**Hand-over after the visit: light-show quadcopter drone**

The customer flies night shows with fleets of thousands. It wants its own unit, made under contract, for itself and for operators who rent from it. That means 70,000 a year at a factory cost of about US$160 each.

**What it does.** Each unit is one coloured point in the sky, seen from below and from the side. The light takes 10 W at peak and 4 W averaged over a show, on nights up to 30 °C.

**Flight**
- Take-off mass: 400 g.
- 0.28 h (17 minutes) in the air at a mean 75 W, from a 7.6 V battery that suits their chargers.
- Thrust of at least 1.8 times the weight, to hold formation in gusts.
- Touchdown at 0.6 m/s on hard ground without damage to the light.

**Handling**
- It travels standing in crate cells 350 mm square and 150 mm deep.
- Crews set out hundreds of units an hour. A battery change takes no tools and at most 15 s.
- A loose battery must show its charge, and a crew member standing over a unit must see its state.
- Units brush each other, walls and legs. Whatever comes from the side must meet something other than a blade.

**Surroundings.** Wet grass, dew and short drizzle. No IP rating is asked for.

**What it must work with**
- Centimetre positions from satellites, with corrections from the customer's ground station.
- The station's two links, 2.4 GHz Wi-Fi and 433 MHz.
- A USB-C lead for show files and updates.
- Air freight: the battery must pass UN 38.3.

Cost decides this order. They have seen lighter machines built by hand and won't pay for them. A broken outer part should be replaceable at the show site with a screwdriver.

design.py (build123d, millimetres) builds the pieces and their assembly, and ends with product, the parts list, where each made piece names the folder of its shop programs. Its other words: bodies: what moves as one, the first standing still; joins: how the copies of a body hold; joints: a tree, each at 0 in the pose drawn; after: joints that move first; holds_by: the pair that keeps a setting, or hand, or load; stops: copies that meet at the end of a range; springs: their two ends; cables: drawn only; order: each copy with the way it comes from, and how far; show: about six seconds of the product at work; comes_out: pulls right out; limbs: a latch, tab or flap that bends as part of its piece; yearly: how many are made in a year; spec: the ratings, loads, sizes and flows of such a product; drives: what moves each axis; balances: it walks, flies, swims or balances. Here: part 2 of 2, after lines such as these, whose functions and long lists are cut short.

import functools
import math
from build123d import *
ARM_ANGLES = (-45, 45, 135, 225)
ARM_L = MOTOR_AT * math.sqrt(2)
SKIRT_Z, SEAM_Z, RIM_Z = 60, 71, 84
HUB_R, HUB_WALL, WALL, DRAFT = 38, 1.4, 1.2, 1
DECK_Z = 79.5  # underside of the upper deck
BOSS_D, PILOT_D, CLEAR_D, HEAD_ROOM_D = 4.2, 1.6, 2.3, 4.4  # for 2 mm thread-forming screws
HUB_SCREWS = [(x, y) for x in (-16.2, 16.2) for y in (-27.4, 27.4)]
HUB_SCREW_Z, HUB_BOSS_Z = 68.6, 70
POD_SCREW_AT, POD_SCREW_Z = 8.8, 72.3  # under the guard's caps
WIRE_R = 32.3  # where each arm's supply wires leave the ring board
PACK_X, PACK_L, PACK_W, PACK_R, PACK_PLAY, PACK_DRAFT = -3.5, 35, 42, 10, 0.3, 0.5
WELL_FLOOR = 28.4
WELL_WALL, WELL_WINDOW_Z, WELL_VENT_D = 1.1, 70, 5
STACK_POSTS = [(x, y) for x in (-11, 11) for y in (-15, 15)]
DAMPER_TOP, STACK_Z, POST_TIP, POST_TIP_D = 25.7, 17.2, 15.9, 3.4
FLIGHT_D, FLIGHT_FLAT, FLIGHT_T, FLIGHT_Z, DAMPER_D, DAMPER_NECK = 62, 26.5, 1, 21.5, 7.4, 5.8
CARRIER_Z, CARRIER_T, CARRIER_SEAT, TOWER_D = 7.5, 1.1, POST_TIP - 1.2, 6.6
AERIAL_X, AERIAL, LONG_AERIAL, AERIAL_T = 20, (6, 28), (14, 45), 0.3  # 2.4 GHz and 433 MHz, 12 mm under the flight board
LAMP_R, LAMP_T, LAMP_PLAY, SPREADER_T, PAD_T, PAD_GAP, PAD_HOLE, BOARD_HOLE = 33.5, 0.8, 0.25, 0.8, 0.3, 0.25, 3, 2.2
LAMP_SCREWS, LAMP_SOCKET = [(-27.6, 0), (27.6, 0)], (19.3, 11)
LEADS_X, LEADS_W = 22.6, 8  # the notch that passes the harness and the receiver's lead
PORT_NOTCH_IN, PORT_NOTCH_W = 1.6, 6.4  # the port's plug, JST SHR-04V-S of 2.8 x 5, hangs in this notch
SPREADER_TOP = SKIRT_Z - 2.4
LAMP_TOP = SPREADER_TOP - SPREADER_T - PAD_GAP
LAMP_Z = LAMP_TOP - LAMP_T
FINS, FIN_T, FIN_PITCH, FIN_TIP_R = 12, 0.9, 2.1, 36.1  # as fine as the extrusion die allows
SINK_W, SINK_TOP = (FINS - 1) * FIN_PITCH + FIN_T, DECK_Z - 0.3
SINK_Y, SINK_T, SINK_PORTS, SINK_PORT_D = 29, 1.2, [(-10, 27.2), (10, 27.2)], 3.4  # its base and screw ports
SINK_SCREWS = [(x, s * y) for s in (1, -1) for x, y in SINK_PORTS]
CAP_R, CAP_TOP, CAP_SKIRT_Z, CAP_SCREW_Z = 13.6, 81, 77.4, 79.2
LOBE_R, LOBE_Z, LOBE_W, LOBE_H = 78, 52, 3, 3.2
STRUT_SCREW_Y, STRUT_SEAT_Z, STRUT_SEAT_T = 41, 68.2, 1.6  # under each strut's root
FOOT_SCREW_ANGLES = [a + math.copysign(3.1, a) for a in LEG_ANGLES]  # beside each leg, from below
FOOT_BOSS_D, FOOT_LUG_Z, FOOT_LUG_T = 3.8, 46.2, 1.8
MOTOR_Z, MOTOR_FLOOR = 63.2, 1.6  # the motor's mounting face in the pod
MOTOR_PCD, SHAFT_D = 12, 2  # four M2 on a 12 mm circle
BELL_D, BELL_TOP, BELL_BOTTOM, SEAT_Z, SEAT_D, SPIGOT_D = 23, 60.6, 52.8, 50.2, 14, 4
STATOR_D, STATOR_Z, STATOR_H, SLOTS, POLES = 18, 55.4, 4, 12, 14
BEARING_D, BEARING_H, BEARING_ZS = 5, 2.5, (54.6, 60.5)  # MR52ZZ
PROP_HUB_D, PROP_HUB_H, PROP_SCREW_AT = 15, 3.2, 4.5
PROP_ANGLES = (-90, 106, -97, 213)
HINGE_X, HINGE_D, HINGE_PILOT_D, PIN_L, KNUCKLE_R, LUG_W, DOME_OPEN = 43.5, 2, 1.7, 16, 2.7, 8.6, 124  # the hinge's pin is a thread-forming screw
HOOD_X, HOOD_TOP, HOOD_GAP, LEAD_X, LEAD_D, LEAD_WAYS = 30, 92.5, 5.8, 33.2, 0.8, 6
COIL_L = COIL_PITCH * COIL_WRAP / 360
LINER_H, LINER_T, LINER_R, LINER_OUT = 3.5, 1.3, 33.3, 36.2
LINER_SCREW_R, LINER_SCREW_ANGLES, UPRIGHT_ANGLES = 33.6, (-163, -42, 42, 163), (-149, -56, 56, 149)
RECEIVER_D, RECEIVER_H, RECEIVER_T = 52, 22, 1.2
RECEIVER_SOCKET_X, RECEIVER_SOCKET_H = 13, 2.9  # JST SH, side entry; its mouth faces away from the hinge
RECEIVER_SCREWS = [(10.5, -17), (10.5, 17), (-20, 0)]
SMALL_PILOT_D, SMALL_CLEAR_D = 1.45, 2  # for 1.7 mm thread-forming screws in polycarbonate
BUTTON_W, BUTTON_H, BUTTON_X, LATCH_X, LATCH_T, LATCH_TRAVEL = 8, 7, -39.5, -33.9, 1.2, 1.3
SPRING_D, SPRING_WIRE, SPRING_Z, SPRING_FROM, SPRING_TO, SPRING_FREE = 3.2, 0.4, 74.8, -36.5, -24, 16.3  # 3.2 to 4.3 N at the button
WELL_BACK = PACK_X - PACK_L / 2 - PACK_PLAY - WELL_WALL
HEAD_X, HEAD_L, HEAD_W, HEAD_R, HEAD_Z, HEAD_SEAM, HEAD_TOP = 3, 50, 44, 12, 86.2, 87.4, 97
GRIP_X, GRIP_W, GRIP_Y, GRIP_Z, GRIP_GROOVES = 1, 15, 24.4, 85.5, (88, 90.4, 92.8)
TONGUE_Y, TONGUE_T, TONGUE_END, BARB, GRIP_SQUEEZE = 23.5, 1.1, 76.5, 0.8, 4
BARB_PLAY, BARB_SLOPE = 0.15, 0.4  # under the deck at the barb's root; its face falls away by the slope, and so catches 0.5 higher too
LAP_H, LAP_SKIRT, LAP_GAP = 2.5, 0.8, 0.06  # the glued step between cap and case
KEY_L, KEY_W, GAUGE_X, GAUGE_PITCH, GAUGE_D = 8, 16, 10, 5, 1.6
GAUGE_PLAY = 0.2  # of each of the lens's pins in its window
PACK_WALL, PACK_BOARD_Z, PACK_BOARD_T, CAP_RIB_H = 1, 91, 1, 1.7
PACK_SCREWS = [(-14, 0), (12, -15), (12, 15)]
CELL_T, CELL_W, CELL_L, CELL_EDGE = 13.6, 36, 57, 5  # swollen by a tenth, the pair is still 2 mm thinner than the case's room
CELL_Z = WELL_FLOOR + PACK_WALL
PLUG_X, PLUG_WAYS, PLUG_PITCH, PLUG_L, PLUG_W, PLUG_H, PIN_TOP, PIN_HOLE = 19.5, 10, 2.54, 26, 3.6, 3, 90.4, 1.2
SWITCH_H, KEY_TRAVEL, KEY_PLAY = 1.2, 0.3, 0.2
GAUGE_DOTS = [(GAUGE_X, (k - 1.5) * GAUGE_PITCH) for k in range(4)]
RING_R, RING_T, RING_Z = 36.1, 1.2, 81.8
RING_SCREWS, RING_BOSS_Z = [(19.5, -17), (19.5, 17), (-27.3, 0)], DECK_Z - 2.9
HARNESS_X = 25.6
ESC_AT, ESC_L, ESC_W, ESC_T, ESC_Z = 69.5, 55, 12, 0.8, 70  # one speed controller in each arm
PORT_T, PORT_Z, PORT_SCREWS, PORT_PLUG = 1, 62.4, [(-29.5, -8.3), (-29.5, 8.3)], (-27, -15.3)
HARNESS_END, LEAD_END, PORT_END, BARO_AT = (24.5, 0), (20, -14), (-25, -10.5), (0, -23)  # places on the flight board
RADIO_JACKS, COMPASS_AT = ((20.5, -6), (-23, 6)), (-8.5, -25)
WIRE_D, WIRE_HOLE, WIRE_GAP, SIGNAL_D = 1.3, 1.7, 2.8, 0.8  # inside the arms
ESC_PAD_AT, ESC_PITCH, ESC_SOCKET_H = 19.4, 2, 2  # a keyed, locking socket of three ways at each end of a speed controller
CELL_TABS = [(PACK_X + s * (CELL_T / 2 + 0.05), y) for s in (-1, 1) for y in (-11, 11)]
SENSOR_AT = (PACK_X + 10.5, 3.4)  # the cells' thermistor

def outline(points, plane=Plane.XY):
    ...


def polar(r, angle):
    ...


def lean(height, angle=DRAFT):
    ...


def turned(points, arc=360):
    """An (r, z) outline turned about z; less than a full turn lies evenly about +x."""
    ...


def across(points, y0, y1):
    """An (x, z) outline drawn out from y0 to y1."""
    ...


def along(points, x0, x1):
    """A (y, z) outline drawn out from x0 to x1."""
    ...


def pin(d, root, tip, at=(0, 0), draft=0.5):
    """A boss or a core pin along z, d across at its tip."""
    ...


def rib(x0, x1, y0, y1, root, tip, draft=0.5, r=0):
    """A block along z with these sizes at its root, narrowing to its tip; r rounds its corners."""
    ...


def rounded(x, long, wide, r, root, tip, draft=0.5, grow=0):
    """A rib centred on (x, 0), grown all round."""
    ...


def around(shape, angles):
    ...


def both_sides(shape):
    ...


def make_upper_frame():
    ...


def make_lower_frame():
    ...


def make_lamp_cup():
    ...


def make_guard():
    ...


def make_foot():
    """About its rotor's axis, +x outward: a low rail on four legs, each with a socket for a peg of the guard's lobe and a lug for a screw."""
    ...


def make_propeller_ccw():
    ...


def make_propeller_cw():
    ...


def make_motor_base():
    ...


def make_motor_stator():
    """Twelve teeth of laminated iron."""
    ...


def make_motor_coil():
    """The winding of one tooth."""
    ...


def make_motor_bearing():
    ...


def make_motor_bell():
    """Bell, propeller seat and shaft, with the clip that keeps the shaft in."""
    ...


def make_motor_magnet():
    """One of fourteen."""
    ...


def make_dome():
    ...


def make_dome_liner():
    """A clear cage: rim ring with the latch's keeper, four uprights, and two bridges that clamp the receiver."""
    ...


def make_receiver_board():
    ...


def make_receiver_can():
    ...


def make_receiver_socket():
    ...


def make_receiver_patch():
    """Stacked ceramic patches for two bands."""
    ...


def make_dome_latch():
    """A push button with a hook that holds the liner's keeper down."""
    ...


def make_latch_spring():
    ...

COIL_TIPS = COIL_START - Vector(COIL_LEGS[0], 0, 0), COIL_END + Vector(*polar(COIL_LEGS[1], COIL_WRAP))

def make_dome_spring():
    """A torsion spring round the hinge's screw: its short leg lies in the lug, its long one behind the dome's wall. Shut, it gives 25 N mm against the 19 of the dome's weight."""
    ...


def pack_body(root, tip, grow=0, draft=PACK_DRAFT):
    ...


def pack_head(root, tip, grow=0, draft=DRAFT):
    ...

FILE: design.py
@functools.cache
def make_pack_case():
    with BuildPart() as case:
        add(pack_head(HEAD_SEAM, HEAD_Z))
        add(both_sides(rib(GRIP_X - GRIP_W / 2 - 0.6, GRIP_X + GRIP_W / 2 + 0.6, PACK_W / 2 - 0.05, HEAD_W, HEAD_Z - 1, HEAD_SEAM + 1, 0)), mode=Mode.SUBTRACT)
        add(pack_body(HEAD_SEAM, WELL_FLOOR))
        chamfer(case.faces().sort_by(Axis.Z)[0].edges(), 0.5)
        # Lip that is glued into the cap's step, at the back, and all round in front of the grips
        lip = pack_head(HEAD_SEAM, HEAD_SEAM + LAP_H - 0.2, -LAP_SKIRT - LAP_GAP) - pack_head(HEAD_SEAM + LAP_H, HEAD_SEAM - 1, -2.1) - pack_body(HEAD_SEAM, HEAD_SEAM + LAP_H, -PACK_WALL, -PACK_DRAFT)
        add(lip - both_sides(rib(-HEAD_L, GRIP_X + GRIP_W / 2 + 1.2, PACK_W / 2 - PACK_R + 0.8, HEAD_W, HEAD_TOP, HEAD_Z, 0)))
        add(pack_body(HEAD_SEAM, CELL_Z, -PACK_WALL), mode=Mode.SUBTRACT)
        add(rounded(PLUG_X, PLUG_W + 1, PLUG_L + 0.6, 0.3, HEAD_SEAM + 1, HEAD_Z - 1), mode=Mode.SUBTRACT)
    return case.part


def grip_inside():
    """The inner face (y, z) of a latch arm, from its tip up."""
    return [(TONGUE_Y - TONGUE_T + 0.1, TONGUE_END), (TONGUE_Y - TONGUE_T, HEAD_SEAM), (HEAD_W / 2 - 1.5, HEAD_TOP - WALL)]


def grip_arm(points):
    """A (y, z) outline drawn across the grip, and drafted toward the latch's tip."""
    width = [(GRIP_X + s * (GRIP_W / 2 - lean(HEAD_TOP - z, 0.6)), z) for s, z in ((-1, TONGUE_END - 2), (1, TONGUE_END - 2), (1, HEAD_TOP), (-1, HEAD_TOP))]
    return along(points, GRIP_X - GRIP_W, GRIP_X + GRIP_W) & across(width, 0, max(y for y, _ in points) + 1)


@functools.cache
def make_pack_cap():
    roof, hook = HEAD_TOP - WALL, DECK_Z - BARB_PLAY
    ramp = (GRIP_Y - HEAD_W / 2) / (HEAD_TOP - 1 - GRIP_Z)
    arm = grip_arm([*grip_inside(), (HEAD_W / 2 - 1.5, HEAD_TOP - 0.5), (HEAD_W / 2 - 0.2, HEAD_TOP - 0.5), (GRIP_Y + 0.3, GRIP_Z + 0.8), (GRIP_Y + 0.3, GRIP_Z), (TONGUE_Y, GRIP_Z), (TONGUE_Y, hook),
                    (TONGUE_Y + BARB, hook - BARB_SLOPE), (TONGUE_Y + BARB, hook - BARB_SLOPE - 0.4), (TONGUE_Y - 0.1, TONGUE_END)])
    with BuildPart() as cap:
        add(pack_head(HEAD_SEAM, HEAD_TOP))
        fillet(cap.faces().sort_by(Axis.Z)[-1].edges(), 1.2)
        add([pack_head(HEAD_SEAM, roof, -WALL), pack_head(HEAD_SEAM, HEAD_SEAM + LAP_H, -LAP_SKIRT)], mode=Mode.SUBTRACT)
        # A sprung, ribbed latch arm in each side
        add(both_sides(rib(GRIP_X - GRIP_W / 2 - 1, GRIP_X + GRIP_W / 2 + 1, PACK_W / 2 - 3, HEAD_W, HEAD_SEAM - 1, roof)), mode=Mode.SUBTRACT)
        add(both_sides(arm))
        for z in GRIP_GROOVES:
            add(both_sides(rib(GRIP_X - GRIP_W / 2 + 1.3, GRIP_X + GRIP_W / 2 - 1.3, GRIP_Y - (z - GRIP_Z) * ramp - 0.15, HEAD_W, z - 0.5, z + 0.5, 0)), mode=Mode.SUBTRACT)
        # Ribs round the button, which carry a thumb's push to the walls
        add(both_sides(rib(HEAD_X - HEAD_L / 2 + 0.9, HEAD_X + HEAD_L / 2 - 0.9, KEY_W / 2 + 2, KEY_W / 2 + 3, roof + 0.3, roof - CAP_RIB_H)))
        add([rib(x - 0.5, x + 0.5, -KEY_W / 2 - 2.5, KEY_W / 2 + 2.5, roof + 0.3, roof - CAP_RIB_H) for x in (GRIP_X - KEY_L / 2 - 2, GRIP_X + KEY_L / 2 + 2)])
        # Button opening, gauge windows and the board's bosses
        add(rounded(GRIP_X, KEY_L, KEY_W, 1, HEAD_TOP + 1, roof - 1, 0, 0.2), mode=Mode.SUBTRACT)
        add([pin(GAUGE_D, HEAD_TOP + 1, roof - 1, at, 0) for at in GAUGE_DOTS], mode=Mode.SUBTRACT)
        add([pin(3.6, roof + 0.3, PACK_BOARD_Z + PACK_BOARD_T, at) for at in PACK_SCREWS])
        add([pin(SMALL_PILOT_D, PACK_BOARD_Z, roof + 0.2, at) for at in PACK_SCREWS], mode=Mode.SUBTRACT)
    return cap.part


SWITCH_TOP = PACK_BOARD_Z + PACK_BOARD_T + SWITCH_H
KEY_FLANGE_Z = HEAD_TOP - WALL - KEY_PLAY  # the play keeps the cap from holding the switch down


@functools.cache
def make_pack_button():
    with BuildPart() as button:
        add(rounded(GRIP_X, KEY_L, KEY_W, 1, KEY_FLANGE_Z, HEAD_TOP))
        add(rounded(GRIP_X, KEY_L, KEY_W, 1, KEY_FLANGE_Z, KEY_FLANGE_Z - 1, grow=1.1))
        add(pin(2.4, KEY_FLANGE_Z - 1, SWITCH_TOP + KEY_TRAVEL + 0.3, (GRIP_X, 0)))
        add(pin(4, HEAD_TOP + 1, HEAD_TOP - 0.2, (GRIP_X, 0), 20), mode=Mode.SUBTRACT)
    return button.part


@functools.cache
def make_gauge_lens():
    roof = HEAD_TOP - WALL
    with BuildPart() as lens:
        add(rounded(GAUGE_X, 3, 4 * GAUGE_PITCH - 1, 1, roof, roof - 1.2))
        add([pin(GAUGE_D - GAUGE_PLAY, roof, HEAD_TOP, at, 0) for at in GAUGE_DOTS])
    return lens.part


def make_switch_base():
    with BuildPart() as base:
        add(rounded(GRIP_X, 5, 5, 0.5, SWITCH_TOP - SWITCH_H, SWITCH_TOP, 0))
        add(pin(2.1, SWITCH_TOP + 1, SWITCH_TOP - 0.8, (GRIP_X, 0), 0), mode=Mode.SUBTRACT)
    return base.part


def make_switch_stem():
    with BuildPart() as stem:
        add(pin(2, SWITCH_TOP - 0.8 + KEY_TRAVEL, SWITCH_TOP + KEY_TRAVEL + 0.3, (GRIP_X, 0), 0))
    return stem.part


def make_cell():
    with BuildPart() as cell:
        add(rounded(0, CELL_T, CELL_W, CELL_EDGE, 0, CELL_L, 0))
    return cell.part


CELL_PAD, CELL_PAD_Y = (16, 7.5, 2, 6.5), 4.8  # length, width, corner and thickness as cut; beside the fuse, the board squeezes it by 30% onto the cells


def make_cell_pad():
    with BuildPart() as pad:
        add(rounded(0, *CELL_PAD[:3], 0, CELL_PAD[3], 0))
    return pad.part


SWELL_PAD = (30, 14, 2, 3.8)  # soft foam between each cell and the case; it keeps the pair centred and gives way as they swell


def make_swell_pad():
    with BuildPart() as pad:
        add(rounded(0, *SWELL_PAD[:3], 0, SWELL_PAD[3], 0))
    return pad.part


PLUG_PINS = [(PLUG_X, (k - (PLUG_WAYS - 1) / 2) * PLUG_PITCH) for k in range(PLUG_WAYS)]


def make_plug_body():
    with BuildPart() as body:
        add(rounded(PLUG_X, PLUG_W, PLUG_L, 0.3, RING_Z + RING_T, RING_Z + RING_T + PLUG_H, 0))
        add([pin(1, RING_Z, PIN_TOP, at, 0) for at in PLUG_PINS], mode=Mode.SUBTRACT)
    return body.part


def make_plug_pin():
    with BuildPart() as contact:
        add(turned([(0, RING_Z - 0.8), (0.5, RING_Z - 0.8, 0.3), (0.5, PIN_TOP, 0.4), (0, PIN_TOP)]))
    return contact.part


def make_pack_socket():
    mouth = RING_Z + RING_T + PLUG_H + 0.2
    with BuildPart() as socket:
        add(rounded(PLUG_X, PLUG_W + 0.4, PLUG_L, 0.3, mouth, PACK_BOARD_Z, 0))
        add([turned([(0, mouth), (0.9, mouth), (0.52, mouth + 0.6), (0.52, PIN_TOP + 0.3), (0, PIN_TOP + 0.3)]).translate((*at, 0)) for at in PLUG_PINS], mode=Mode.SUBTRACT)
    return socket.part


# ---- Boards, bare, with their undersides on z = 0
WIRE_HOLES = [(Vector(WIRE_R, v).rotate(Axis.Z, a), d) for a in ARM_ANGLES for v, d in ((-WIRE_GAP, WIRE_HOLE), (0, SIGNAL_D + 0.2), (WIRE_GAP, WIRE_HOLE))]


def drill(places, d):
    with Locations(*places):
        Circle(d / 2, mode=Mode.SUBTRACT)


def ring_outline():
    with BuildSketch() as board:
        Circle(RING_R)
        with Locations((PACK_X, 0)):
            RectangleRounded(PACK_L + 1, PACK_W + 1, PACK_R + 0.5, mode=Mode.SUBTRACT)
        with Locations((GRIP_X, 0)):
            RectangleRounded(GRIP_W + 1.6, 2 * (TONGUE_Y + BARB + 0.4), 1, mode=Mode.SUBTRACT)
        with Locations((HOOD_X + 4.7, 0)):
            RectangleRounded(10, LUG_W + 0.6, 1, mode=Mode.SUBTRACT)
        with Locations((LATCH_X + LATCH_T + LATCH_TRAVEL + 0.4 - 5, 0)):
            RectangleRounded(10, 5, 1, mode=Mode.SUBTRACT)
    return board.sketch


def make_ring_board():
    with BuildPart() as board:
        with BuildSketch():
            add(ring_outline())
            drill(RING_SCREWS, BOARD_HOLE)
            drill(PLUG_PINS, PIN_HOLE)
            for at, d in WIRE_HOLES:
                drill([at], d)
        extrude(amount=RING_T)
    return board.part


def make_speed_controller():
    with BuildPart() as board:
        with BuildSketch():
            RectangleRounded(ESC_L, ESC_W, 0.5)
        extrude(amount=ESC_T)
    return board.part


def flight_outline():
    with BuildSketch() as board:
        Circle(FLIGHT_D / 2)
        with Locations((0, FLIGHT_FLAT + 10)):
            Rectangle(FLIGHT_D, 20, mode=Mode.SUBTRACT)
    return board.sketch


def make_flight_board():
    with BuildPart() as board:
        with BuildSketch():
            add(flight_outline())
            drill(STACK_POSTS, DAMPER_NECK)
        extrude(amount=FLIGHT_T)
    return board.part


def lamp_outline():
    """Seen from below: a ring round the well, notched inside for the harness and outside for the port's plug."""
    grow = PACK_PLAY + WELL_WALL + LAMP_PLAY
    with BuildSketch() as ring:
        Circle(LAMP_R)
        with Locations((PACK_X, 0)):
            RectangleRounded(PACK_L + 2 * grow, PACK_W + 2 * grow, PACK_R + grow, mode=Mode.SUBTRACT)
        with Locations((LEADS_X - 5, 0)):
            RectangleRounded(10, LEADS_W, 1.5, mode=Mode.SUBTRACT)
        with Locations((PORT_PLUG[0] + PORT_NOTCH_IN - 5, -PORT_PLUG[1])):
            RectangleRounded(10, PORT_NOTCH_W, 1, mode=Mode.SUBTRACT)
    return ring.sketch


def lamp_layer(thick, hole):
    with BuildPart() as layer:
        with BuildSketch():
            add(lamp_outline())
            drill(LAMP_SCREWS + SINK_SCREWS, hole)
        extrude(amount=thick)
    return layer.part


def make_lamp_board():
    return lamp_layer(LAMP_T, BOARD_HOLE)


def make_heat_spreader():
    return lamp_layer(SPREADER_T, BOARD_HOLE)


def make_thermal_pad():
    """As cut; the lamp board squeezes it onto the spreader."""
    return lamp_layer(PAD_T, PAD_HOLE)


def sink_section():
    with BuildSketch() as section:
        with Locations((0, SINK_Y + SINK_T / 2)):
            RectangleRounded(SINK_W, SINK_T, 0.4)
        for x in ((k - (FINS - 1) / 2) * FIN_PITCH for k in range(FINS)):
            tip = math.sqrt(FIN_TIP_R ** 2 - (abs(x) + FIN_T / 4) ** 2)
            with Locations((x, (SINK_Y + tip) / 2)):
                RectangleRounded(FIN_T, tip - SINK_Y, 0.4)
        # Screw ports, open toward the well
        for x, y in SINK_PORTS:
            with Locations((x, y + 0.5)):
                RectangleRounded(SINK_PORT_D, SINK_PORT_D + 1, 1.2)
            with Locations((x, y)):
                Circle(PILOT_D / 2, mode=Mode.SUBTRACT)
                Rectangle(PILOT_D / 2, SINK_PORT_D, align=(Align.CENTER, Align.MAX), mode=Mode.SUBTRACT)
    return section.sketch


def make_heat_sink():
    """A length of finned profile, bedded in paste on the spreader; its fins stand in a window of the hub, in the rotors' inflow."""
    with BuildPart() as sink:
        extrude(sink_section(), amount=SINK_TOP - SPREADER_TOP)
    return sink.part


def port_outline():
    with BuildSketch() as board:
        add(outline([(-HUB_R, -19.5), (WELL_BACK - 1.8, -19.5, 1), (WELL_BACK - 1.8, -3.4), (WELL_BACK - 5, -3.4, 0.8), (WELL_BACK - 5, 3.4, 0.8), (WELL_BACK - 1.8, 3.4), (WELL_BACK - 1.8, 12, 1), (-HUB_R, 12)]))
        Circle(HUB_R - HUB_WALL - 0.3, mode=Mode.INTERSECT)
    return board.sketch


def make_port_board():
    """Carries the USB socket."""
    with BuildPart() as board:
        with BuildSketch():
            add(port_outline())
            drill(PORT_SCREWS, BOARD_HOLE)
        extrude(amount=PORT_T)
    return board.part


def pack_outline():
    with BuildSketch() as board:
        with Locations((HEAD_X, 0)):
            RectangleRounded(HEAD_L - 4, HEAD_W - 5, HEAD_R - 2.5)
    return board.sketch


def make_pack_board():
    with BuildPart() as board:
        with BuildSketch():
            add(pack_outline())
            drill(PACK_SCREWS, SMALL_CLEAR_D)
        extrude(amount=PACK_BOARD_T)
    return board.part


# ---- Small and standard parts
def make_damper():
    """A silicone soft mount."""
    r, neck, bore = DAMPER_D / 2, DAMPER_NECK / 2, BOSS_D / 2 + lean(DAMPER_TOP - STACK_Z, 0.5)
    with BuildPart() as damper:
        add(turned([(bore, STACK_Z), (r, STACK_Z, 1), (r, FLIGHT_Z), (neck, FLIGHT_Z), (neck, FLIGHT_Z + FLIGHT_T), (r, FLIGHT_Z + FLIGHT_T), (r, DAMPER_TOP, 1), (bore, DAMPER_TOP)]))
    return damper.part


BARO_FOAM = (8, 8, 1.5, 3)  # keeps draught and light off the barometer


def make_barometer_foam():
    with BuildPart() as foam:
        add(rounded(0, *BARO_FOAM[:3], 0, BARO_FOAM[3], 0))
    return foam.part


@functools.cache
def make_aerial_carrier():
    """Keeps the dampers on their posts, and holds both aerials away from all metal; clear, so that it throws no shadow."""
    x, y = STACK_POSTS[-1]
    with BuildPart() as carrier:
        with BuildSketch(Plane.XY.offset(CARRIER_Z)):
            RectangleRounded(LONG_AERIAL[0] + 1, LONG_AERIAL[1] + 1, 1)
            with Locations((AERIAL_X, 0)):
                RectangleRounded(AERIAL[0] + 1, AERIAL[1] + 1, 1)
            with Locations((0, -y), (0, y)):
                SlotCenterToCenter(2 * x, TOWER_D + 1)
            with Locations(*[((x + AERIAL_X) / 2, s * (y - 2)) for s in (-1, 1)]):
                Rectangle(AERIAL_X - x, 3)
        extrude(amount=CARRIER_T)
        add([pin(TOWER_D, CARRIER_Z + 0.5, STACK_Z, at) for at in STACK_POSTS])
        for d, root, tip in ((HEAD_ROOM_D, CARRIER_Z - 1, CARRIER_SEAT), (CLEAR_D, CARRIER_Z, STACK_Z), (POST_TIP_D + 0.2, STACK_Z + 1, POST_TIP)):
            add([pin(d, root, tip, at) for at in STACK_POSTS], mode=Mode.SUBTRACT)
    return carrier.part


def printed_aerial(wide, long):
    """Self-adhesive."""
    with BuildPart() as aerial:
        add(rounded(0, wide, long, 0.5, 0, AERIAL_T, 0))
    return aerial.part


def make_aerial():
    return printed_aerial(*AERIAL)


def make_long_range_aerial():
    return printed_aerial(*LONG_AERIAL)


def make_thermistor():
    with BuildPart() as bead:
        add(rounded(0, 2.4, 4, 0.8, 0, 1.2, 0))
    return bead.part


@functools.cache
def screw(d, length, head_d, head_h, point):
    """A pan head with a cross recess; the shank points to -z."""
    with BuildPart() as body:
        add(turned([(0, -length), (0.2 if point > 1 else d / 2 - point, -length), (d / 2, point - length), (d / 2, 0), (head_d / 2, 0), (head_d / 2, 0.55 * head_h), (0.33 * head_d, head_h), (0, head_h)]))
        add(around(along([(-0.27 * head_d, head_h + 0.01), (-0.2, 0.35 * head_h), (0.2, 0.35 * head_h), (0.27 * head_d, head_h + 0.01)], -0.2, 0.2), (0, 90)), mode=Mode.SUBTRACT)
    return body.part


def make_tapping_screw(d, length):
    return screw(d, length, 1.9 * d, 0.83 * d, 0.8 * d)


def make_machine_screw(length):
    return screw(2, length, 4, 1.6, 0.24)


# ---- Places
ARMS = [Rot(0, 0, a) for a in ARM_ANGLES]
PODS = [arm * Pos(ARM_L, 0, 0) for arm in ARMS]
ROTORS = [Pos(pod.position) * Rot(0, 0, a) for pod, a in zip(PODS, PROP_ANGLES)]
DOME = Pos(HINGE_X, 0, RIM_Z) * Rot(0, DOME_OPEN, 0) * Pos(-HINGE_X, 0, 0)
COIL = Pos(HINGE_X, COIL_L / 2, RIM_Z) * Rot(90, 0, 0)
FLIP, FACE_DOWN = Rot(0, 180, 0), Rot(180, 0, 0)

if __name__ == "__main__":
    base, stator, coil, bearing, bell, magnet = make_motor_base(), make_motor_stator(), make_motor_coil(), make_motor_bearing(), make_motor_bell(), make_motor_magnet()
    foot, controller, damper, sink, cell, contact = make_foot(), make_speed_controller(), make_damper(), make_heat_sink(), make_cell(), make_plug_pin()
    assembly = Compound(children=[
        Location() * make_lower_frame(),  # Lower frame-1
        Location() * make_upper_frame(),  # Upper frame-1
        *[Pos(*at, HUB_SCREW_Z) * FLIP * make_tapping_screw(2, 8) for at in HUB_SCREWS],  # Hub screw
        *[pod * Pos(0, s * POD_SCREW_AT, POD_SCREW_Z) * make_tapping_screw(2, 6) for pod in PODS for s in (-1, 1)],  # Pod screw
        Location() * make_lamp_cup(),  # Lamp cup-1
        Location() * make_guard(),  # Guard-1
        *[pod * foot for pod in PODS],  # Foot
        *[pod * Pos(*polar(LOBE_R, a), FOOT_LUG_Z) * FLIP * make_tapping_screw(1.7, 6) for pod in PODS for a in FOOT_SCREW_ANGLES],  # Foot screw
        *[pod * Pos(0, 0, CAP_SCREW_Z) * make_tapping_screw(2, 6) for pod in PODS],  # Guard screw
        *[Pos(0, s * STRUT_SCREW_Y, STRUT_SEAT_Z - STRUT_SEAT_T) * FLIP * make_tapping_screw(2, 6) for s in (-1, 1)],  # Strut screw
        *[pod * base for pod in PODS],  # Motor base
        *[pod * stator for pod in PODS],  # Motor stator
        *[pod * Rot(0, 0, k * 360 / SLOTS) * coil for pod in PODS for k in range(SLOTS)],  # Motor coil
        *[pod * Pos(0, 0, z) * bearing for pod in PODS for z in BEARING_ZS],  # Motor bearing
        *[rotor * bell for rotor in ROTORS],  # Motor bell
        *[rotor * Rot(0, 0, k * 360 / POLES) * magnet for rotor in ROTORS for k in range(POLES)],  # Motor magnet
        *[pod * Pos(*polar(MOTOR_PCD / 2, a), MOTOR_Z + MOTOR_FLOOR) * make_machine_screw(4) for pod in PODS for a in ARM_ANGLES],  # Motor screw
        *[rotor * make_propeller_ccw() for rotor in ROTORS[::2]],  # Propeller CCW
        *[rotor * make_propeller_cw() for rotor in ROTORS[1::2]],  # Propeller CW
        *[rotor * Pos(0, s * PROP_SCREW_AT, SEAT_Z - PROP_HUB_H) * FLIP * make_machine_screw(6) for rotor in ROTORS for s in (-1, 1)],  # Propeller screw
        *[arm * Pos(ESC_AT, 0, ESC_Z) * controller for arm in ARMS],  # Speed controller
        Pos(0, 0, RING_Z) * make_ring_board(),  # Ring board-1
        *[Pos(*at, RING_Z + RING_T) * make_tapping_screw(2, 6) for at in RING_SCREWS],  # Ring screw
        Location() * make_plug_body(),  # Battery plug-1
        *[Pos(*at, 0) * contact for at in PLUG_PINS],  # Battery pin
        Pos(0, 0, PORT_Z) * make_port_board(),  # Port board-1
        *[Pos(*at, PORT_Z + PORT_T) * make_tapping_screw(2, 5) for at in PORT_SCREWS],  # Port screw
        Pos(0, 0, FLIGHT_Z) * make_flight_board(),  # Flight board-1
        *[Pos(*at, 0) * damper for at in STACK_POSTS],  # Damper
        Pos(*BARO_AT, FLIGHT_Z + FLIGHT_T) * make_barometer_foam(),  # Barometer foam-1
        Location() * make_aerial_carrier(),  # Aerial carrier-1
        Pos(AERIAL_X, 0, CARRIER_Z + CARRIER_T) * make_aerial(),  # Aerial-1
        Pos(0, 0, CARRIER_Z + CARRIER_T) * make_long_range_aerial(),  # Long-range aerial-1
        *[Pos(*at, CARRIER_SEAT) * FLIP * make_tapping_screw(2, 8) for at in STACK_POSTS],  # Carrier screw
        *[Pos(0, 0, SPREADER_TOP) * Rot(0, 0, a) * sink for a in (0, 180)],  # Heat sink
        Pos(0, 0, SPREADER_TOP) * FACE_DOWN * make_heat_spreader(),  # Heat spreader-1
        Pos(0, 0, LAMP_TOP + PAD_T) * FACE_DOWN * make_thermal_pad(),  # Thermal pad-1
        Pos(0, 0, LAMP_TOP) * FACE_DOWN * make_lamp_board(),  # Lamp board-1
        *[Pos(*at, LAMP_Z) * FLIP * make_tapping_screw(2, 6) for at in LAMP_SCREWS + SINK_SCREWS],  # Lamp screw
        Location() * make_dome_latch(),  # Dome latch-1
        Pos(SPRING_FROM, 0, SPRING_Z) * Rot(0, 90, 0) * make_latch_spring(),  # Latch spring-1
        Pos(HINGE_X, -PIN_L / 2, RIM_Z) * Rot(90, 0, 0) * make_tapping_screw(2, 16),  # Hinge screw-1
        COIL * make_dome_spring(),  # Dome spring-1
        DOME * make_dome(),  # Dome-1
        DOME * make_dome_liner(),  # Dome liner-1
        DOME * make_receiver_board(),  # Receiver-1
        DOME * make_receiver_can(),  # Receiver can-1
        DOME * make_receiver_socket(),  # Receiver socket-1
        DOME * make_receiver_patch(),  # Receiver patch-1
        *[DOME * Pos(*polar(LINER_SCREW_R, a), LINER_H) * FLIP * make_tapping_screw(1.7, 5) for a in LINER_SCREW_ANGLES],  # Liner screw
        *[DOME * Pos(*at, RECEIVER_H - LINER_T) * FLIP * make_tapping_screw(1.7, 6) for at in RECEIVER_SCREWS],  # Receiver screw
        Location() * make_pack_case(),  # Pack case-1
        Location() * make_pack_cap(),  # Pack cap-1
        *[Pos(x, 0, CELL_Z) * cell for x, _ in CELL_TABS[::2]],  # Cell
        *[Pos(PACK_X + s * (CELL_T + 0.05), 0, CELL_Z + CELL_L / 2) * Rot(0, s * 90, 0) * make_swell_pad() for s in (-1, 1)],  # Swell pad
        Pos(*SENSOR_AT, CELL_Z + CELL_L) * make_thermistor(),  # Thermistor-1
        Pos(PACK_X, CELL_PAD_Y, CELL_Z + CELL_L) * make_cell_pad(),  # Cell pad-1
        Pos(0, 0, PACK_BOARD_Z) * make_pack_board(),  # Pack board-1
        *[Pos(*at, PACK_BOARD_Z) * FLIP * make_tapping_screw(1.7, 4.5) for at in PACK_SCREWS],  # Pack screw
        Location() * make_pack_socket(),  # Pack socket-1
        Location() * make_gauge_lens(),  # Gauge lens-1
        Location() * make_switch_base(),  # Pack switch-1
        Location() * make_switch_stem(),  # Pack switch stem-1
        Location() * make_pack_button(),  # Pack button-1
    ])


# ---- The product
def copies(name, count, first=1):
    return [f"{name}-{k}" for k in range(first, first + count)]


def way(place, body, at, direction):
    """A cable's point and heading, given in a place's own coordinates."""
    start = (place * Pos(*at)).position
    return [body, list(start), list((place * Pos(Vector(*at) + Vector(*direction))).position - start)]


def cable(d, finish, *points, place=Location(), body="frame"):
    return {"d": d, "finish": finish, "through": [way(place, body, *p) for p in points]}


def made(folder, material, finish, **more):
    return {"folder": folder, "material": material, "finish": finish, **more}


def tapped(places, z0, z1):
    return [{"male": False, "d": 2, "pitch": 0.4, "from": [*at, z0], "to": [*at, z1]} for at in places]


def put(what, direction, travel):
    return {"put": what if isinstance(what, list) else [what], "from": list(direction), "travel": travel}


def motor(k):
    return [f"Motor base-{k + 1}", f"Motor stator-{k + 1}", *copies("Motor coil", SLOTS, SLOTS * k + 1), *copies("Motor bearing", 2, 2 * k + 1), *bell_of(k)]


def bell_of(k):
    return [f"Motor bell-{k + 1}", *copies("Motor magnet", POLES, POLES * k + 1)]


def propeller_step(k):
    """Off its spigot, then out along its blades between the guard's legs."""
    out = Vector(*polar(160, PROP_ANGLES[k]))
    return {"put": [PROPELLERS[k]], "path": [[0, 0, -11], list(out * math.copysign(1, out.dot(PODS[k].position)))]}


UP, DOWN, OUT, IN = (0, 0, 1), (0, 0, -1), (1, 0, 0), (-1, 0, 0)
MOUTH = way(DOME, "dome", (0, 0, 0), DOWN)[2]
PROPELLERS = ["Propeller CCW-1", "Propeller CW-1", "Propeller CCW-2", "Propeller CW-2"]
RECEIVER = ["Receiver-1", "Receiver can-1", "Receiver socket-1", "Receiver patch-1"]

MOTOR = "brushless outrunner motor 1804, 2500 KV, 7.4 V 45 W"
GNSS = "dual-band RTK GNSS receiver module with patch antenna, 5 V 0.5 W"
PLUG = "battery header, 10 gold pins at 2.54 mm, 7 A a pin"
SWITCH = "tactile switch 5 x 5, 12 V 50 mA, 1.6 N"
WHITE = "white plastic"
ESC_TOP, PLUG_H_SH = ESC_Z + ESC_T, 6.3  # the height of a JST SH plug in its socket
FLIGHT_TOP, AERIAL_TOP, ESC_WIRE_Z = FLIGHT_Z + FLIGHT_T, CARRIER_Z + CARRIER_T + AERIAL_T, ESC_TOP + ESC_SOCKET_H / 2
ESC_IN, ESC_OUT = ESC_AT - ESC_L / 2 - 1.4, ESC_AT + ESC_L / 2 + 1.4  # where the wires leave the plugs

product = {
    "name": "Light-show quadcopter",
    "yearly": 70000,
    "pieces": {
        "Lower frame": made("lower_frame", "PA6-GF30", WHITE),
        "Upper frame": made("upper_frame", "PA6-GF30", WHITE),
        # Glass-filled PP keeps its 6 GPa when damp. The aircraft sinks 0.5 mm on its feet, which take a landing at 0.7 m/s before the cup touches; 50 N push a leg to a blade's tip.
        "Guard": made("guard", "PP-GF30", WHITE),
        "Foot": made("foot", "PP-GF30", WHITE),
        "Lamp cup": made("lamp_cup", "PP", "frosted white translucent plastic"),  # a UV-stabilised, light-diffusing grade
        "Dome": made("dome", "PC", WHITE),
        "Dome liner": made("dome_liner", "PC", "clear"),
        "Dome latch": made("dome_latch", "acetal (POM)", WHITE),
        "Latch spring": made("latch_spring", "stainless steel 304", "stainless steel"),
        "Dome spring": made("dome_spring", "stainless spring steel 301", "stainless steel", flexible=True),
        "Aerial carrier": made("aerial_carrier", "PC", "clear"),
        "Propeller CCW": made("propeller_ccw", "PA6-GF30", WHITE),
        "Propeller CW": made("propeller_cw", "PA6-GF30", WHITE),
        "Pack case": made("pack_case", "PC-ABS V0", WHITE),
        "Pack cap": made("pack_cap", "PC-ABS V0", WHITE),
        "Pack button": made("pack_button", "PC-ABS V0", WHITE),
        "Gauge lens": made("gauge_lens", "PC", "dark grey translucent plastic"),
        "Cell pad": made("cell_pad", "foam", "black foam"),
        "Swell pad": made("swell_pad", "foam", "black foam"),
        "Barometer foam": made("barometer_foam", "foam", "black foam"),
        "Heat spreader": made("heat_spreader", "aluminium 1050-H14", "aluminium"),
        "Heat sink": made("heat_sink", "aluminium 6063-T6", "dark grey anodised aluminium"),
        "Thermal pad": made("thermal_pad", "silicone", "grey rubber"),
        "Ring board": made("ring_board", "FR4", WHITE),
        "Speed controller": made("speed_controller", "FR4", "black plastic"),
        "Flight board": made("flight_board", "FR4", WHITE),
        "Lamp board": made("lamp_board", "FR4", WHITE),
        "Port board": made("port_board", "FR4", "black plastic"),
        "Pack board": made("pack_board", "FR4", "green plastic"),
        "Motor base": {"bought": MOTOR, "material": "aluminium", "finish": "black anodised aluminium", "grams": 2.5,
                       "threads": tapped([polar(MOTOR_PCD / 2, a) for a in ARM_ANGLES], MOTOR_Z, BELL_TOP + 0.2)},
        "Motor stator": {"bought": MOTOR, "material": "electrical steel", "finish": "steel", "grams": 3.4},
        "Motor coil": {"bought": MOTOR, "material": "copper", "finish": "copper", "grams": 0.17},
        "Motor bearing": {"bought": MOTOR, "material": "steel", "finish": "steel", "grams": 0.2},
        "Motor bell": {"bought": MOTOR, "material": "steel", "finish": "dark grey steel", "grams": 4.2,
                       "threads": tapped([(0, -PROP_SCREW_AT), (0, PROP_SCREW_AT)], SEAT_Z, BELL_BOTTOM + 1.1)},
        "Motor magnet": {"bought": MOTOR, "material": "neodymium", "finish": "nickel", "grams": 0.18},
        "Receiver": {"bought": GNSS, "material": "FR4", "finish": "black plastic", "grams": 5},
        "Receiver can": {"bought": GNSS, "material": "steel", "finish": "nickel", "grams": 2},
        "Receiver socket": {"bought": GNSS, "material": "PA6", "finish": WHITE, "grams": 0.2},
        "Receiver patch": {"bought": GNSS, "material": "ceramic", "finish": "beige plastic", "grams": 11},
        "Aerial": {"bought": "self-adhesive FPC antenna 2.4 GHz, 28 x 6, with U.FL lead", "material": "PET", "finish": WHITE, "grams": 0.2},
        "Long-range aerial": {"bought": "self-adhesive meander FPC antenna tuned to 433 MHz, 45 x 14, with U.FL lead", "material": "PET", "finish": WHITE, "grams": 0.4},
        "Damper": {"bought": "silicone soft-mount grommet 7.4 x 8.5", "material": "silicone", "finish": "blue rubber", "grams": 0.25},
        "Cell": {"bought": "lithium polymer pouch cell 3.8 V 3300 mAh 10C", "material": "lithium polymer", "finish": "aluminium", "grams": 56},
        "Thermistor": {"bought": "NTC thermistor 10k with leads", "material": "epoxy", "finish": "black plastic", "grams": 0.05},
        "Battery plug": {"bought": PLUG, "material": "PA6", "finish": "black plastic", "grams": 0.4},
        "Battery pin": {"bought": PLUG, "material": "brass", "finish": "gold", "grams": 0.05},
        "Pack socket": {"bought": "battery socket, 10 ways at 2.54 mm, 7 A a way", "material": "PA6", "finish": "black plastic", "grams": 0.9},
        "Pack switch": {"bought": SWITCH, "material": "PA6", "finish": "steel", "grams": 0.08},
        "Pack switch stem": {"bought": SWITCH, "material": "PA6", "finish": "black plastic", "grams": 0.01},
        **{name: {"bought": size, "finish": "stainless steel"} for name, size in {
            "Hinge screw": "TAPPING 2x16",
            "Hub screw": "TAPPING 2x8", "Carrier screw": "TAPPING 2x8", "Lamp screw": "TAPPING 2x6", "Pod screw": "TAPPING 2x6", "Guard screw": "TAPPING 2x6", "Strut screw": "TAPPING 2x6",
            "Ring screw": "TAPPING 2x6", "Port screw": "TAPPING 2x5", "Liner screw": "TAPPING 1.7x5", "Receiver screw": "TAPPING 1.7x6", "Pack screw": "TAPPING 1.7x4.5",
            "Foot screw": "TAPPING 1.7x6", "Motor screw": "ISO7045 M2x4 with locking patch", "Propeller screw": "ISO7045 M2x6 with locking patch"}.items()},
    },
    "bodies": {
        "frame": ["Lower frame-1"],
        **{f"rotor {k + 1}": [*bell_of(k), PROPELLERS[k], *copies("Propeller screw", 2, 2 * k + 1)] for k in range(4)},
        "dome": ["Dome-1", "Hinge screw-1", "Dome liner-1", *RECEIVER, *copies("Liner screw", 4), *copies("Receiver screw", 3)],
        "latch": ["Dome latch-1"],
        "pack": ["Pack case-1", "Pack cap-1", "Cell-1", "Cell-2", "Thermistor-1", "Cell pad-1", *copies("Swell pad", 2), "Pack board-1", *copies("Pack screw", 3),
                 "Pack socket-1", "Gauge lens-1", "Pack switch-1"],
        "button": ["Pack button-1", "Pack switch stem-1"],
    },
    "joins": [
        ["Lamp cup-1", "Lower frame-1", "snap"],
        *[[name, "Aerial carrier-1", "glue"] for name in ("Aerial-1", "Long-range aerial-1")],
        ["Barometer foam-1", "Flight board-1", "glue"],
        *[[name, "Ring board-1", "solder"] for name in copies("Battery pin", PLUG_WAYS)],
        ["Pack socket-1", "Pack board-1", "solder"],
        ["Pack switch-1", "Pack board-1", "solder"],
        ["Gauge lens-1", "Pack cap-1", "glue"],
        ["Thermistor-1", "Cell-2", "glue"],
        ["Cell pad-1", "Cell-1", "glue"],
        ["Cell-1", "Cell-2", "glue"],  # double-sided tape
        *[[f"Swell pad-{k}", f"Cell-{k}", "glue"] for k in (1, 2)],
        ["Pack cap-1", "Pack case-1", "glue"],  # in shear, over the 200 mm2 of the step
    ],
    "joints": [
        *[{"name": f"rotor {k + 1}", "type": "hinge", "on": "frame", "moves": f"rotor {k + 1}", "at": [*polar(ARM_L, a), BELL_TOP], "axis": [0, 0, (-1) ** k]} for k, a in enumerate(ARM_ANGLES)],
        {"name": "latch", "type": "slide", "on": "frame", "moves": "latch", "at": [LATCH_X, 0, SPRING_Z], "axis": [1, 0, 0], "range": [0, LATCH_TRAVEL]},
        # Released, the dome is thrown open by its spring and rests on its heels; shut, the latch's hook holds the liner's keeper
        {"name": "dome", "type": "hinge", "on": "frame", "moves": "dome", "at": [HINGE_X, 0, RIM_Z], "axis": [0, 1, 0], "range": [-DOME_OPEN, 0], "after": {"latch": LATCH_TRAVEL}},
        # A hand holds the pack only on its way; home, the barbs of its two grips hold it under the deck
        {"name": "pack", "type": "slide", "on": "frame", "moves": "pack", "at": [PACK_X, 0, SEAM_Z], "axis": [0, 0, 1], "range": [0, 70], "comes_out": True, "holds_by": "hand",
         "after": {"near grip": GRIP_SQUEEZE, "far grip": GRIP_SQUEEZE}},
        {"name": "button", "type": "slide", "on": "pack", "moves": "button", "at": [GRIP_X, 0, HEAD_TOP], "axis": [0, 0, -1], "range": [-KEY_PLAY, KEY_TRAVEL], "holds_by": ["Pack switch stem-1", "Pack switch-1"]},
    ],
    "limbs": [{"name": name, "of": "Pack cap-1", "at": [GRIP_X, s * PACK_W / 2, HEAD_TOP - WALL], "axis": [-s, 0, 0], "range": [0, GRIP_SQUEEZE],
               "box": [[GRIP_X - GRIP_W / 2 - 0.2, min(s * 20, s * 26), TONGUE_END - 1], [GRIP_X + GRIP_W / 2 + 0.2, max(s * 20, s * 26), HEAD_TOP - WALL - 0.3]]} for name, s in (("near grip", -1), ("far grip", 1))],
    "stops": [
        {"joint": "dome", "at": 0, "between": ["Dome-1", "Upper frame-1"]},
        {"joint": "dome", "at": -DOME_OPEN, "between": ["Dome-1", "Upper frame-1"]},
        {"joint": "latch", "at": 0, "between": ["Dome latch-1", "Upper frame-1"]},
        {"joint": "latch", "at": LATCH_TRAVEL, "between": ["Dome latch-1", "Lower frame-1"]},
        {"joint": "pack", "at": 0, "between": ["Pack case-1", "Lower frame-1"]},
        {"joint": "button", "at": -KEY_PLAY, "between": ["Pack button-1", "Pack cap-1"]},
        {"joint": "button", "at": KEY_TRAVEL, "between": ["Pack switch stem-1", "Pack switch-1"]},
    ],
    "springs": [{"copy": "Latch spring-1", "from": ["frame", [SPRING_TO, 0, SPRING_Z]], "to": ["latch", [SPRING_FROM, 0, SPRING_Z]]},
                {"copy": "Dome spring-1", "from": way(COIL, "frame", COIL_TIPS[0], UP)[:2], "to": way(COIL, "dome", COIL_TIPS[1], UP)[:2]}],
    # 2500 KV is 3.8 mN m an ampere. Hover at 460 g: 9,300 rpm, 11 mN m, 3.4 A. The controllers govern at 13,000 rpm: 21 mN m, 6 A, thrust about twice the weight.
    "drives": [{"joint": f"rotor {k + 1}", "by": [f"Motor stator-{k + 1}", f"Motor bell-{k + 1}"], "rated": 0.014, "peak": 0.021, "speed": 78000} for k in range(4)],
    "balances": True,
    # Supply rails
    #   Pack, 7.6 V, 26 A peak and 10 A in hover: two cells, the pack board's fuse, switch transistors and shunt, its socket, the battery plug, the ring board's planes.
    #   5 V, 1 A: step-down converter on the ring board, for its sixteen LEDs.
    #   5 V, 1 A and 3.3 V, 0.6 A: converter and regulator on the flight board, for the receiver, processor, sensors and radios.
    # Loads
    #   Motors 1 to 4, 6 A peak each: the speed controller in that arm, by three 22 AWG leads in a keyed 6.5 A plug. A 22 AWG pair and one throttle wire feed it;
    #     they are soldered into the ring board on the bench, end in a plug of another key, and have 20 mm of slack to plug them with the frames apart.
    #     No brakes or encoders: the controllers read back EMF.
    #   Flight board, 2 A with the lamp: 14-way harness from the ring board, which also carries the four throttles, the ring's data and the pack's SMBus.
    #   Lamp, 10 W peak and 4 W mean: 3.8 V converter and four transistors on the lamp board, by eight wires from the flight board. Its heat goes through the spreader
    #   Receiver: UART and I2C, by the black ribbon over the hinge. USB port: 4-way lead. Two aerials, one for each radio's band: coaxial leads.
    #   Thermistor: the pack board's battery manager. Stop: the pack's button opens its switch transistors; in flight either radio disarms the controllers.
    "cables": [
        *[cable(d, colour, ((WIRE_R, s * WIRE_GAP, RIM_Z), DOWN), ((WIRE_R, s * WIRE_GAP, DECK_Z), DOWN), ((WIRE_R - 4, s * WIRE_GAP, ESC_WIRE_Z - 3), DOWN), ((WIRE_R + 0.2, s * WIRE_GAP, ESC_WIRE_Z - 7), OUT),
                ((WIRE_R + 4.3, s * ESC_PITCH, ESC_WIRE_Z - 3.5), (0.1, 0, 1)), ((ESC_IN, s * ESC_PITCH, ESC_WIRE_Z), OUT), ((ESC_AT - ESC_PAD_AT, s * ESC_PITCH, ESC_WIRE_Z), OUT), place=arm)
          for arm in ARMS for s, d, colour in ((-1, WIRE_D, "black rubber"), (0, SIGNAL_D, "white rubber"), (1, WIRE_D, "red rubber"))],
        *[cable(WIRE_D, "black rubber", ((ESC_AT + ESC_PAD_AT, s * ESC_PITCH, ESC_WIRE_Z), OUT), ((ESC_OUT, s * ESC_PITCH, ESC_WIRE_Z), OUT), ((ESC_OUT + 4, s * 1.6, ESC_WIRE_Z - 4), DOWN),
                ((ARM_L - 9, s * 1.6, MOTOR_Z), DOWN), ((ARM_L - 9, s * 1.6, BELL_TOP + 0.8), DOWN), place=arm) for arm in ARMS for s in (-1, 0, 1)],
        cable(3, "grey rubber", ((HARNESS_X, 0, RING_Z), DOWN), ((HARNESS_X, 0, RING_Z - PLUG_H_SH), DOWN), ((LEADS_X - 4.2, 0, SPREADER_TOP), DOWN), ((LEADS_X - 4.2, 0, LAMP_Z - 11), DOWN),
              ((*HARNESS_END, FLIGHT_TOP + PLUG_H_SH), DOWN), ((*HARNESS_END, FLIGHT_TOP), DOWN)),
        # The ribbon turns back at its plug, 2.5 mm over the pack when the dome is shut; its slack then stands as a loop in the 9 mm between the receiver's edge and the dome's wall
        *[{"d": LEAD_D, "finish": "black rubber", "through": [
            *[way(DOME, "dome", *p) for p in (((RECEIVER_SOCKET_X, y, RECEIVER_H - 1.3), IN), ((RECEIVER_SOCKET_X - 3 * LEAD_D - 0.6, y, RECEIVER_H - 1.3 - 3 * LEAD_D - 0.6), DOWN))],
            *[way(Location(), "frame", *p) for p in (
                ((HUB_R, y, HOOD_TOP + 4), (-0.7, 0, -0.7)), ((LEAD_X, y, RIM_Z + 2), DOWN), ((LEAD_X, y, DECK_Z - 2), DOWN), ((LEADS_X - 1, y, SKIRT_Z), DOWN), ((LEADS_X - 1, y, LAMP_Z), DOWN),
                ((LEAD_END[0], LEAD_END[1] + y, FLIGHT_TOP + PLUG_H_SH), DOWN), ((LEAD_END[0], LEAD_END[1] + y, FLIGHT_TOP), DOWN))]]}
          for y in ((k - (LEAD_WAYS - 1) / 2) * LEAD_D for k in range(LEAD_WAYS))],
        cable(1.6, "grey rubber", ((*PORT_PLUG, PORT_Z), DOWN), ((*PORT_PLUG, LAMP_Z - 1), DOWN), ((*PORT_END, FLIGHT_TOP + PLUG_H_SH), DOWN), ((*PORT_END, FLIGHT_TOP), DOWN)),
        *[cable(0.9, "white rubber", ((x, FLIGHT_FLAT - 3, FLIGHT_TOP + 1.4), (0, 1, 0)), ((x, FLIGHT_FLAT + 1, FLIGHT_TOP + 1.4), (0, 1, 0)), ((x + 1, FLIGHT_FLAT + 5, FLIGHT_TOP + 6), (0.5, 0, 1)),
                ((LAMP_SOCKET[0] - 5 + x / 2, LAMP_SOCKET[1] + 13 - x / 2, LAMP_Z - 17), (0.7, -0.7, 0.5)), ((LAMP_SOCKET[0], LAMP_SOCKET[1] - x, LAMP_Z - PLUG_H_SH), UP),
                ((LAMP_SOCKET[0], LAMP_SOCKET[1] - x, LAMP_Z), UP)) for x in (k - 3.5 for k in range(8))],
        *[cable(0.8, "grey rubber", ((*jack, FLIGHT_Z - 2), (0, -math.copysign(1, jack[0]), -0.5)), ((*end, AERIAL_TOP + 0.4), heading))
          for jack, end, heading in zip(RADIO_JACKS, ((AERIAL_X, 0), (0, 0)), ((0, 1, 0), OUT))],
        *[cable(2.4, "nickel", ((*at, CELL_Z + CELL_L), UP), ((*at, PACK_BOARD_Z), UP), body="pack") for at in CELL_TABS],
        *[cable(0.5, "black rubber", ((SENSOR_AT[0], y, CELL_Z + CELL_L + 1.2), UP), ((SENSOR_AT[0], y, PACK_BOARD_Z), UP), body="pack") for y in (SENSOR_AT[1] - 1, SENSOR_AT[1] + 1)],
    ],
    "order": [
        {"put": ["Lower frame-1"]},
        *[put(motor(k), DOWN, 20) for k in range(4)],
        put(copies("Motor screw", 16), UP, 15),
        put(copies("Speed controller", 4), UP, 10),
        {"put": ["Port board-1"], "path": [[1.5, 0, 0], [0, 0, 25]]},
        put(copies("Port screw", 2), UP, 25),
        {"group": "latch", "steps": [{"put": ["Dome latch-1"]}, put("Latch spring-1", OUT, 20)]},
        {"group": "ring", "steps": [{"put": ["Ring board-1"]}, put(["Battery plug-1", *copies("Battery pin", PLUG_WAYS)], UP, 10)]},
        # The latch's spring bears on the upper frame at one end and on the latch at the other, and so keeps the latch in it; the arms' leads are plugged as the top is lowered
        {"group": "top", "steps": [{"put": ["Upper frame-1"]}, put("@latch", DOWN, 25), put("@ring", UP, 20), put(copies("Ring screw", 3), UP, 15)]},
        put("@top", UP, 25),
        put(copies("Hub screw", 4), DOWN, 50),
        put(copies("Pod screw", 8), UP, 15),
        {"group": "lamp", "steps": [{"put": ["Heat spreader-1"]}, put(copies("Heat sink", 2), UP, 10), put("Thermal pad-1", DOWN, 10), put("Lamp board-1", DOWN, 10), put(copies("Lamp screw", 4, 3), DOWN, 15)]},
        put("@lamp", DOWN, 70),
        put(copies("Lamp screw", 2), DOWN, 15),
        {"group": "flight", "steps": [{"put": ["Flight board-1"]}, put(copies("Damper", 4), UP, 10), put("Barometer foam-1", UP, 10)]},
        put("@flight", DOWN, 15),
        {"group": "aerials", "steps": [{"put": ["Aerial carrier-1"]}, put(["Aerial-1", "Long-range aerial-1"], UP, 15)]},
        put("@aerials", DOWN, 10),
        put(copies("Carrier screw", 4), DOWN, 20),
        put("Lamp cup-1", DOWN, 55),
        {"group": "guard", "steps": [{"put": ["Guard-1"]}, put(copies("Foot", 4), DOWN, 10), put(copies("Foot screw", 16), DOWN, 10)]},
        put("@guard", UP, 100),
        put(copies("Guard screw", 4), UP, 15),
        put(copies("Strut screw", 2), DOWN, 15),
        *[propeller_step(k) for k in range(4)],
        put(copies("Propeller screw", 8), DOWN, 15),
        {"group": "dome", "steps": [{"put": ["Dome-1"]}, put(RECEIVER, MOUTH, 40), put("Dome liner-1", MOUTH, 30), put(copies("Liner screw", 4) + copies("Receiver screw", 3), MOUTH, 35)]},
        put("Dome spring-1", OUT, 15),
        put("@dome", OUT, 15),
        put("Hinge screw-1", (0, -1, 0), 20),
        {"group": "gauge", "steps": [{"put": ["Pack board-1"]}, put(["Pack switch-1", "Pack switch stem-1"], UP, 10), put("Pack socket-1", DOWN, 10)]},
        {"group": "head", "steps": [{"put": ["Pack cap-1"]}, put("Gauge lens-1", DOWN, 25), put("Pack button-1", DOWN, 25), put("@gauge", DOWN, 25), put(copies("Pack screw", 3), DOWN, 25)]},
        {"group": "cells", "steps": [{"put": ["Cell-1"]}, put("Cell-2", OUT, 10), put("Swell pad-1", IN, 10), put("Swell pad-2", OUT, 10)]},
        # The cells' tabs are soldered to the pack board with the head beside the case, and fold as it goes on
        {"group": "pack", "steps": [{"put": ["Pack case-1"]}, put("@cells", UP, 65), put(["Thermistor-1", "Cell pad-1"], UP, 10), put("@head", UP, 20)]},
        put("@pack", UP, 70),
    ],
    "show": [
        {"move": {"near grip": GRIP_SQUEEZE, "far grip": GRIP_SQUEEZE}, "seconds": 0.2},
        {"move": {"pack": 45}, "seconds": 0.6},
        {"move": {"pack": 0}, "seconds": 0.6},
        {"move": {"near grip": 0, "far grip": 0}, "seconds": 0.2},
        {"move": {"button": KEY_TRAVEL}, "seconds": 0.3},
        {"move": {"button": 0, "latch": LATCH_TRAVEL}, "light": True, "seconds": 0.3},
        {"move": {"dome": -DOME_OPEN}, "seconds": 1},
        {"move": {"latch": 0}, "seconds": 0.2},
        {"move": {f"rotor {k + 1}": 3600 for k in range(4)}, "seconds": 3.2, "steady": True},
    ],
    "spec": {"grams": 400, "size": [315, 315, None], "volts": 7.6, "watts": 75, "run_hours": 0.28},
}
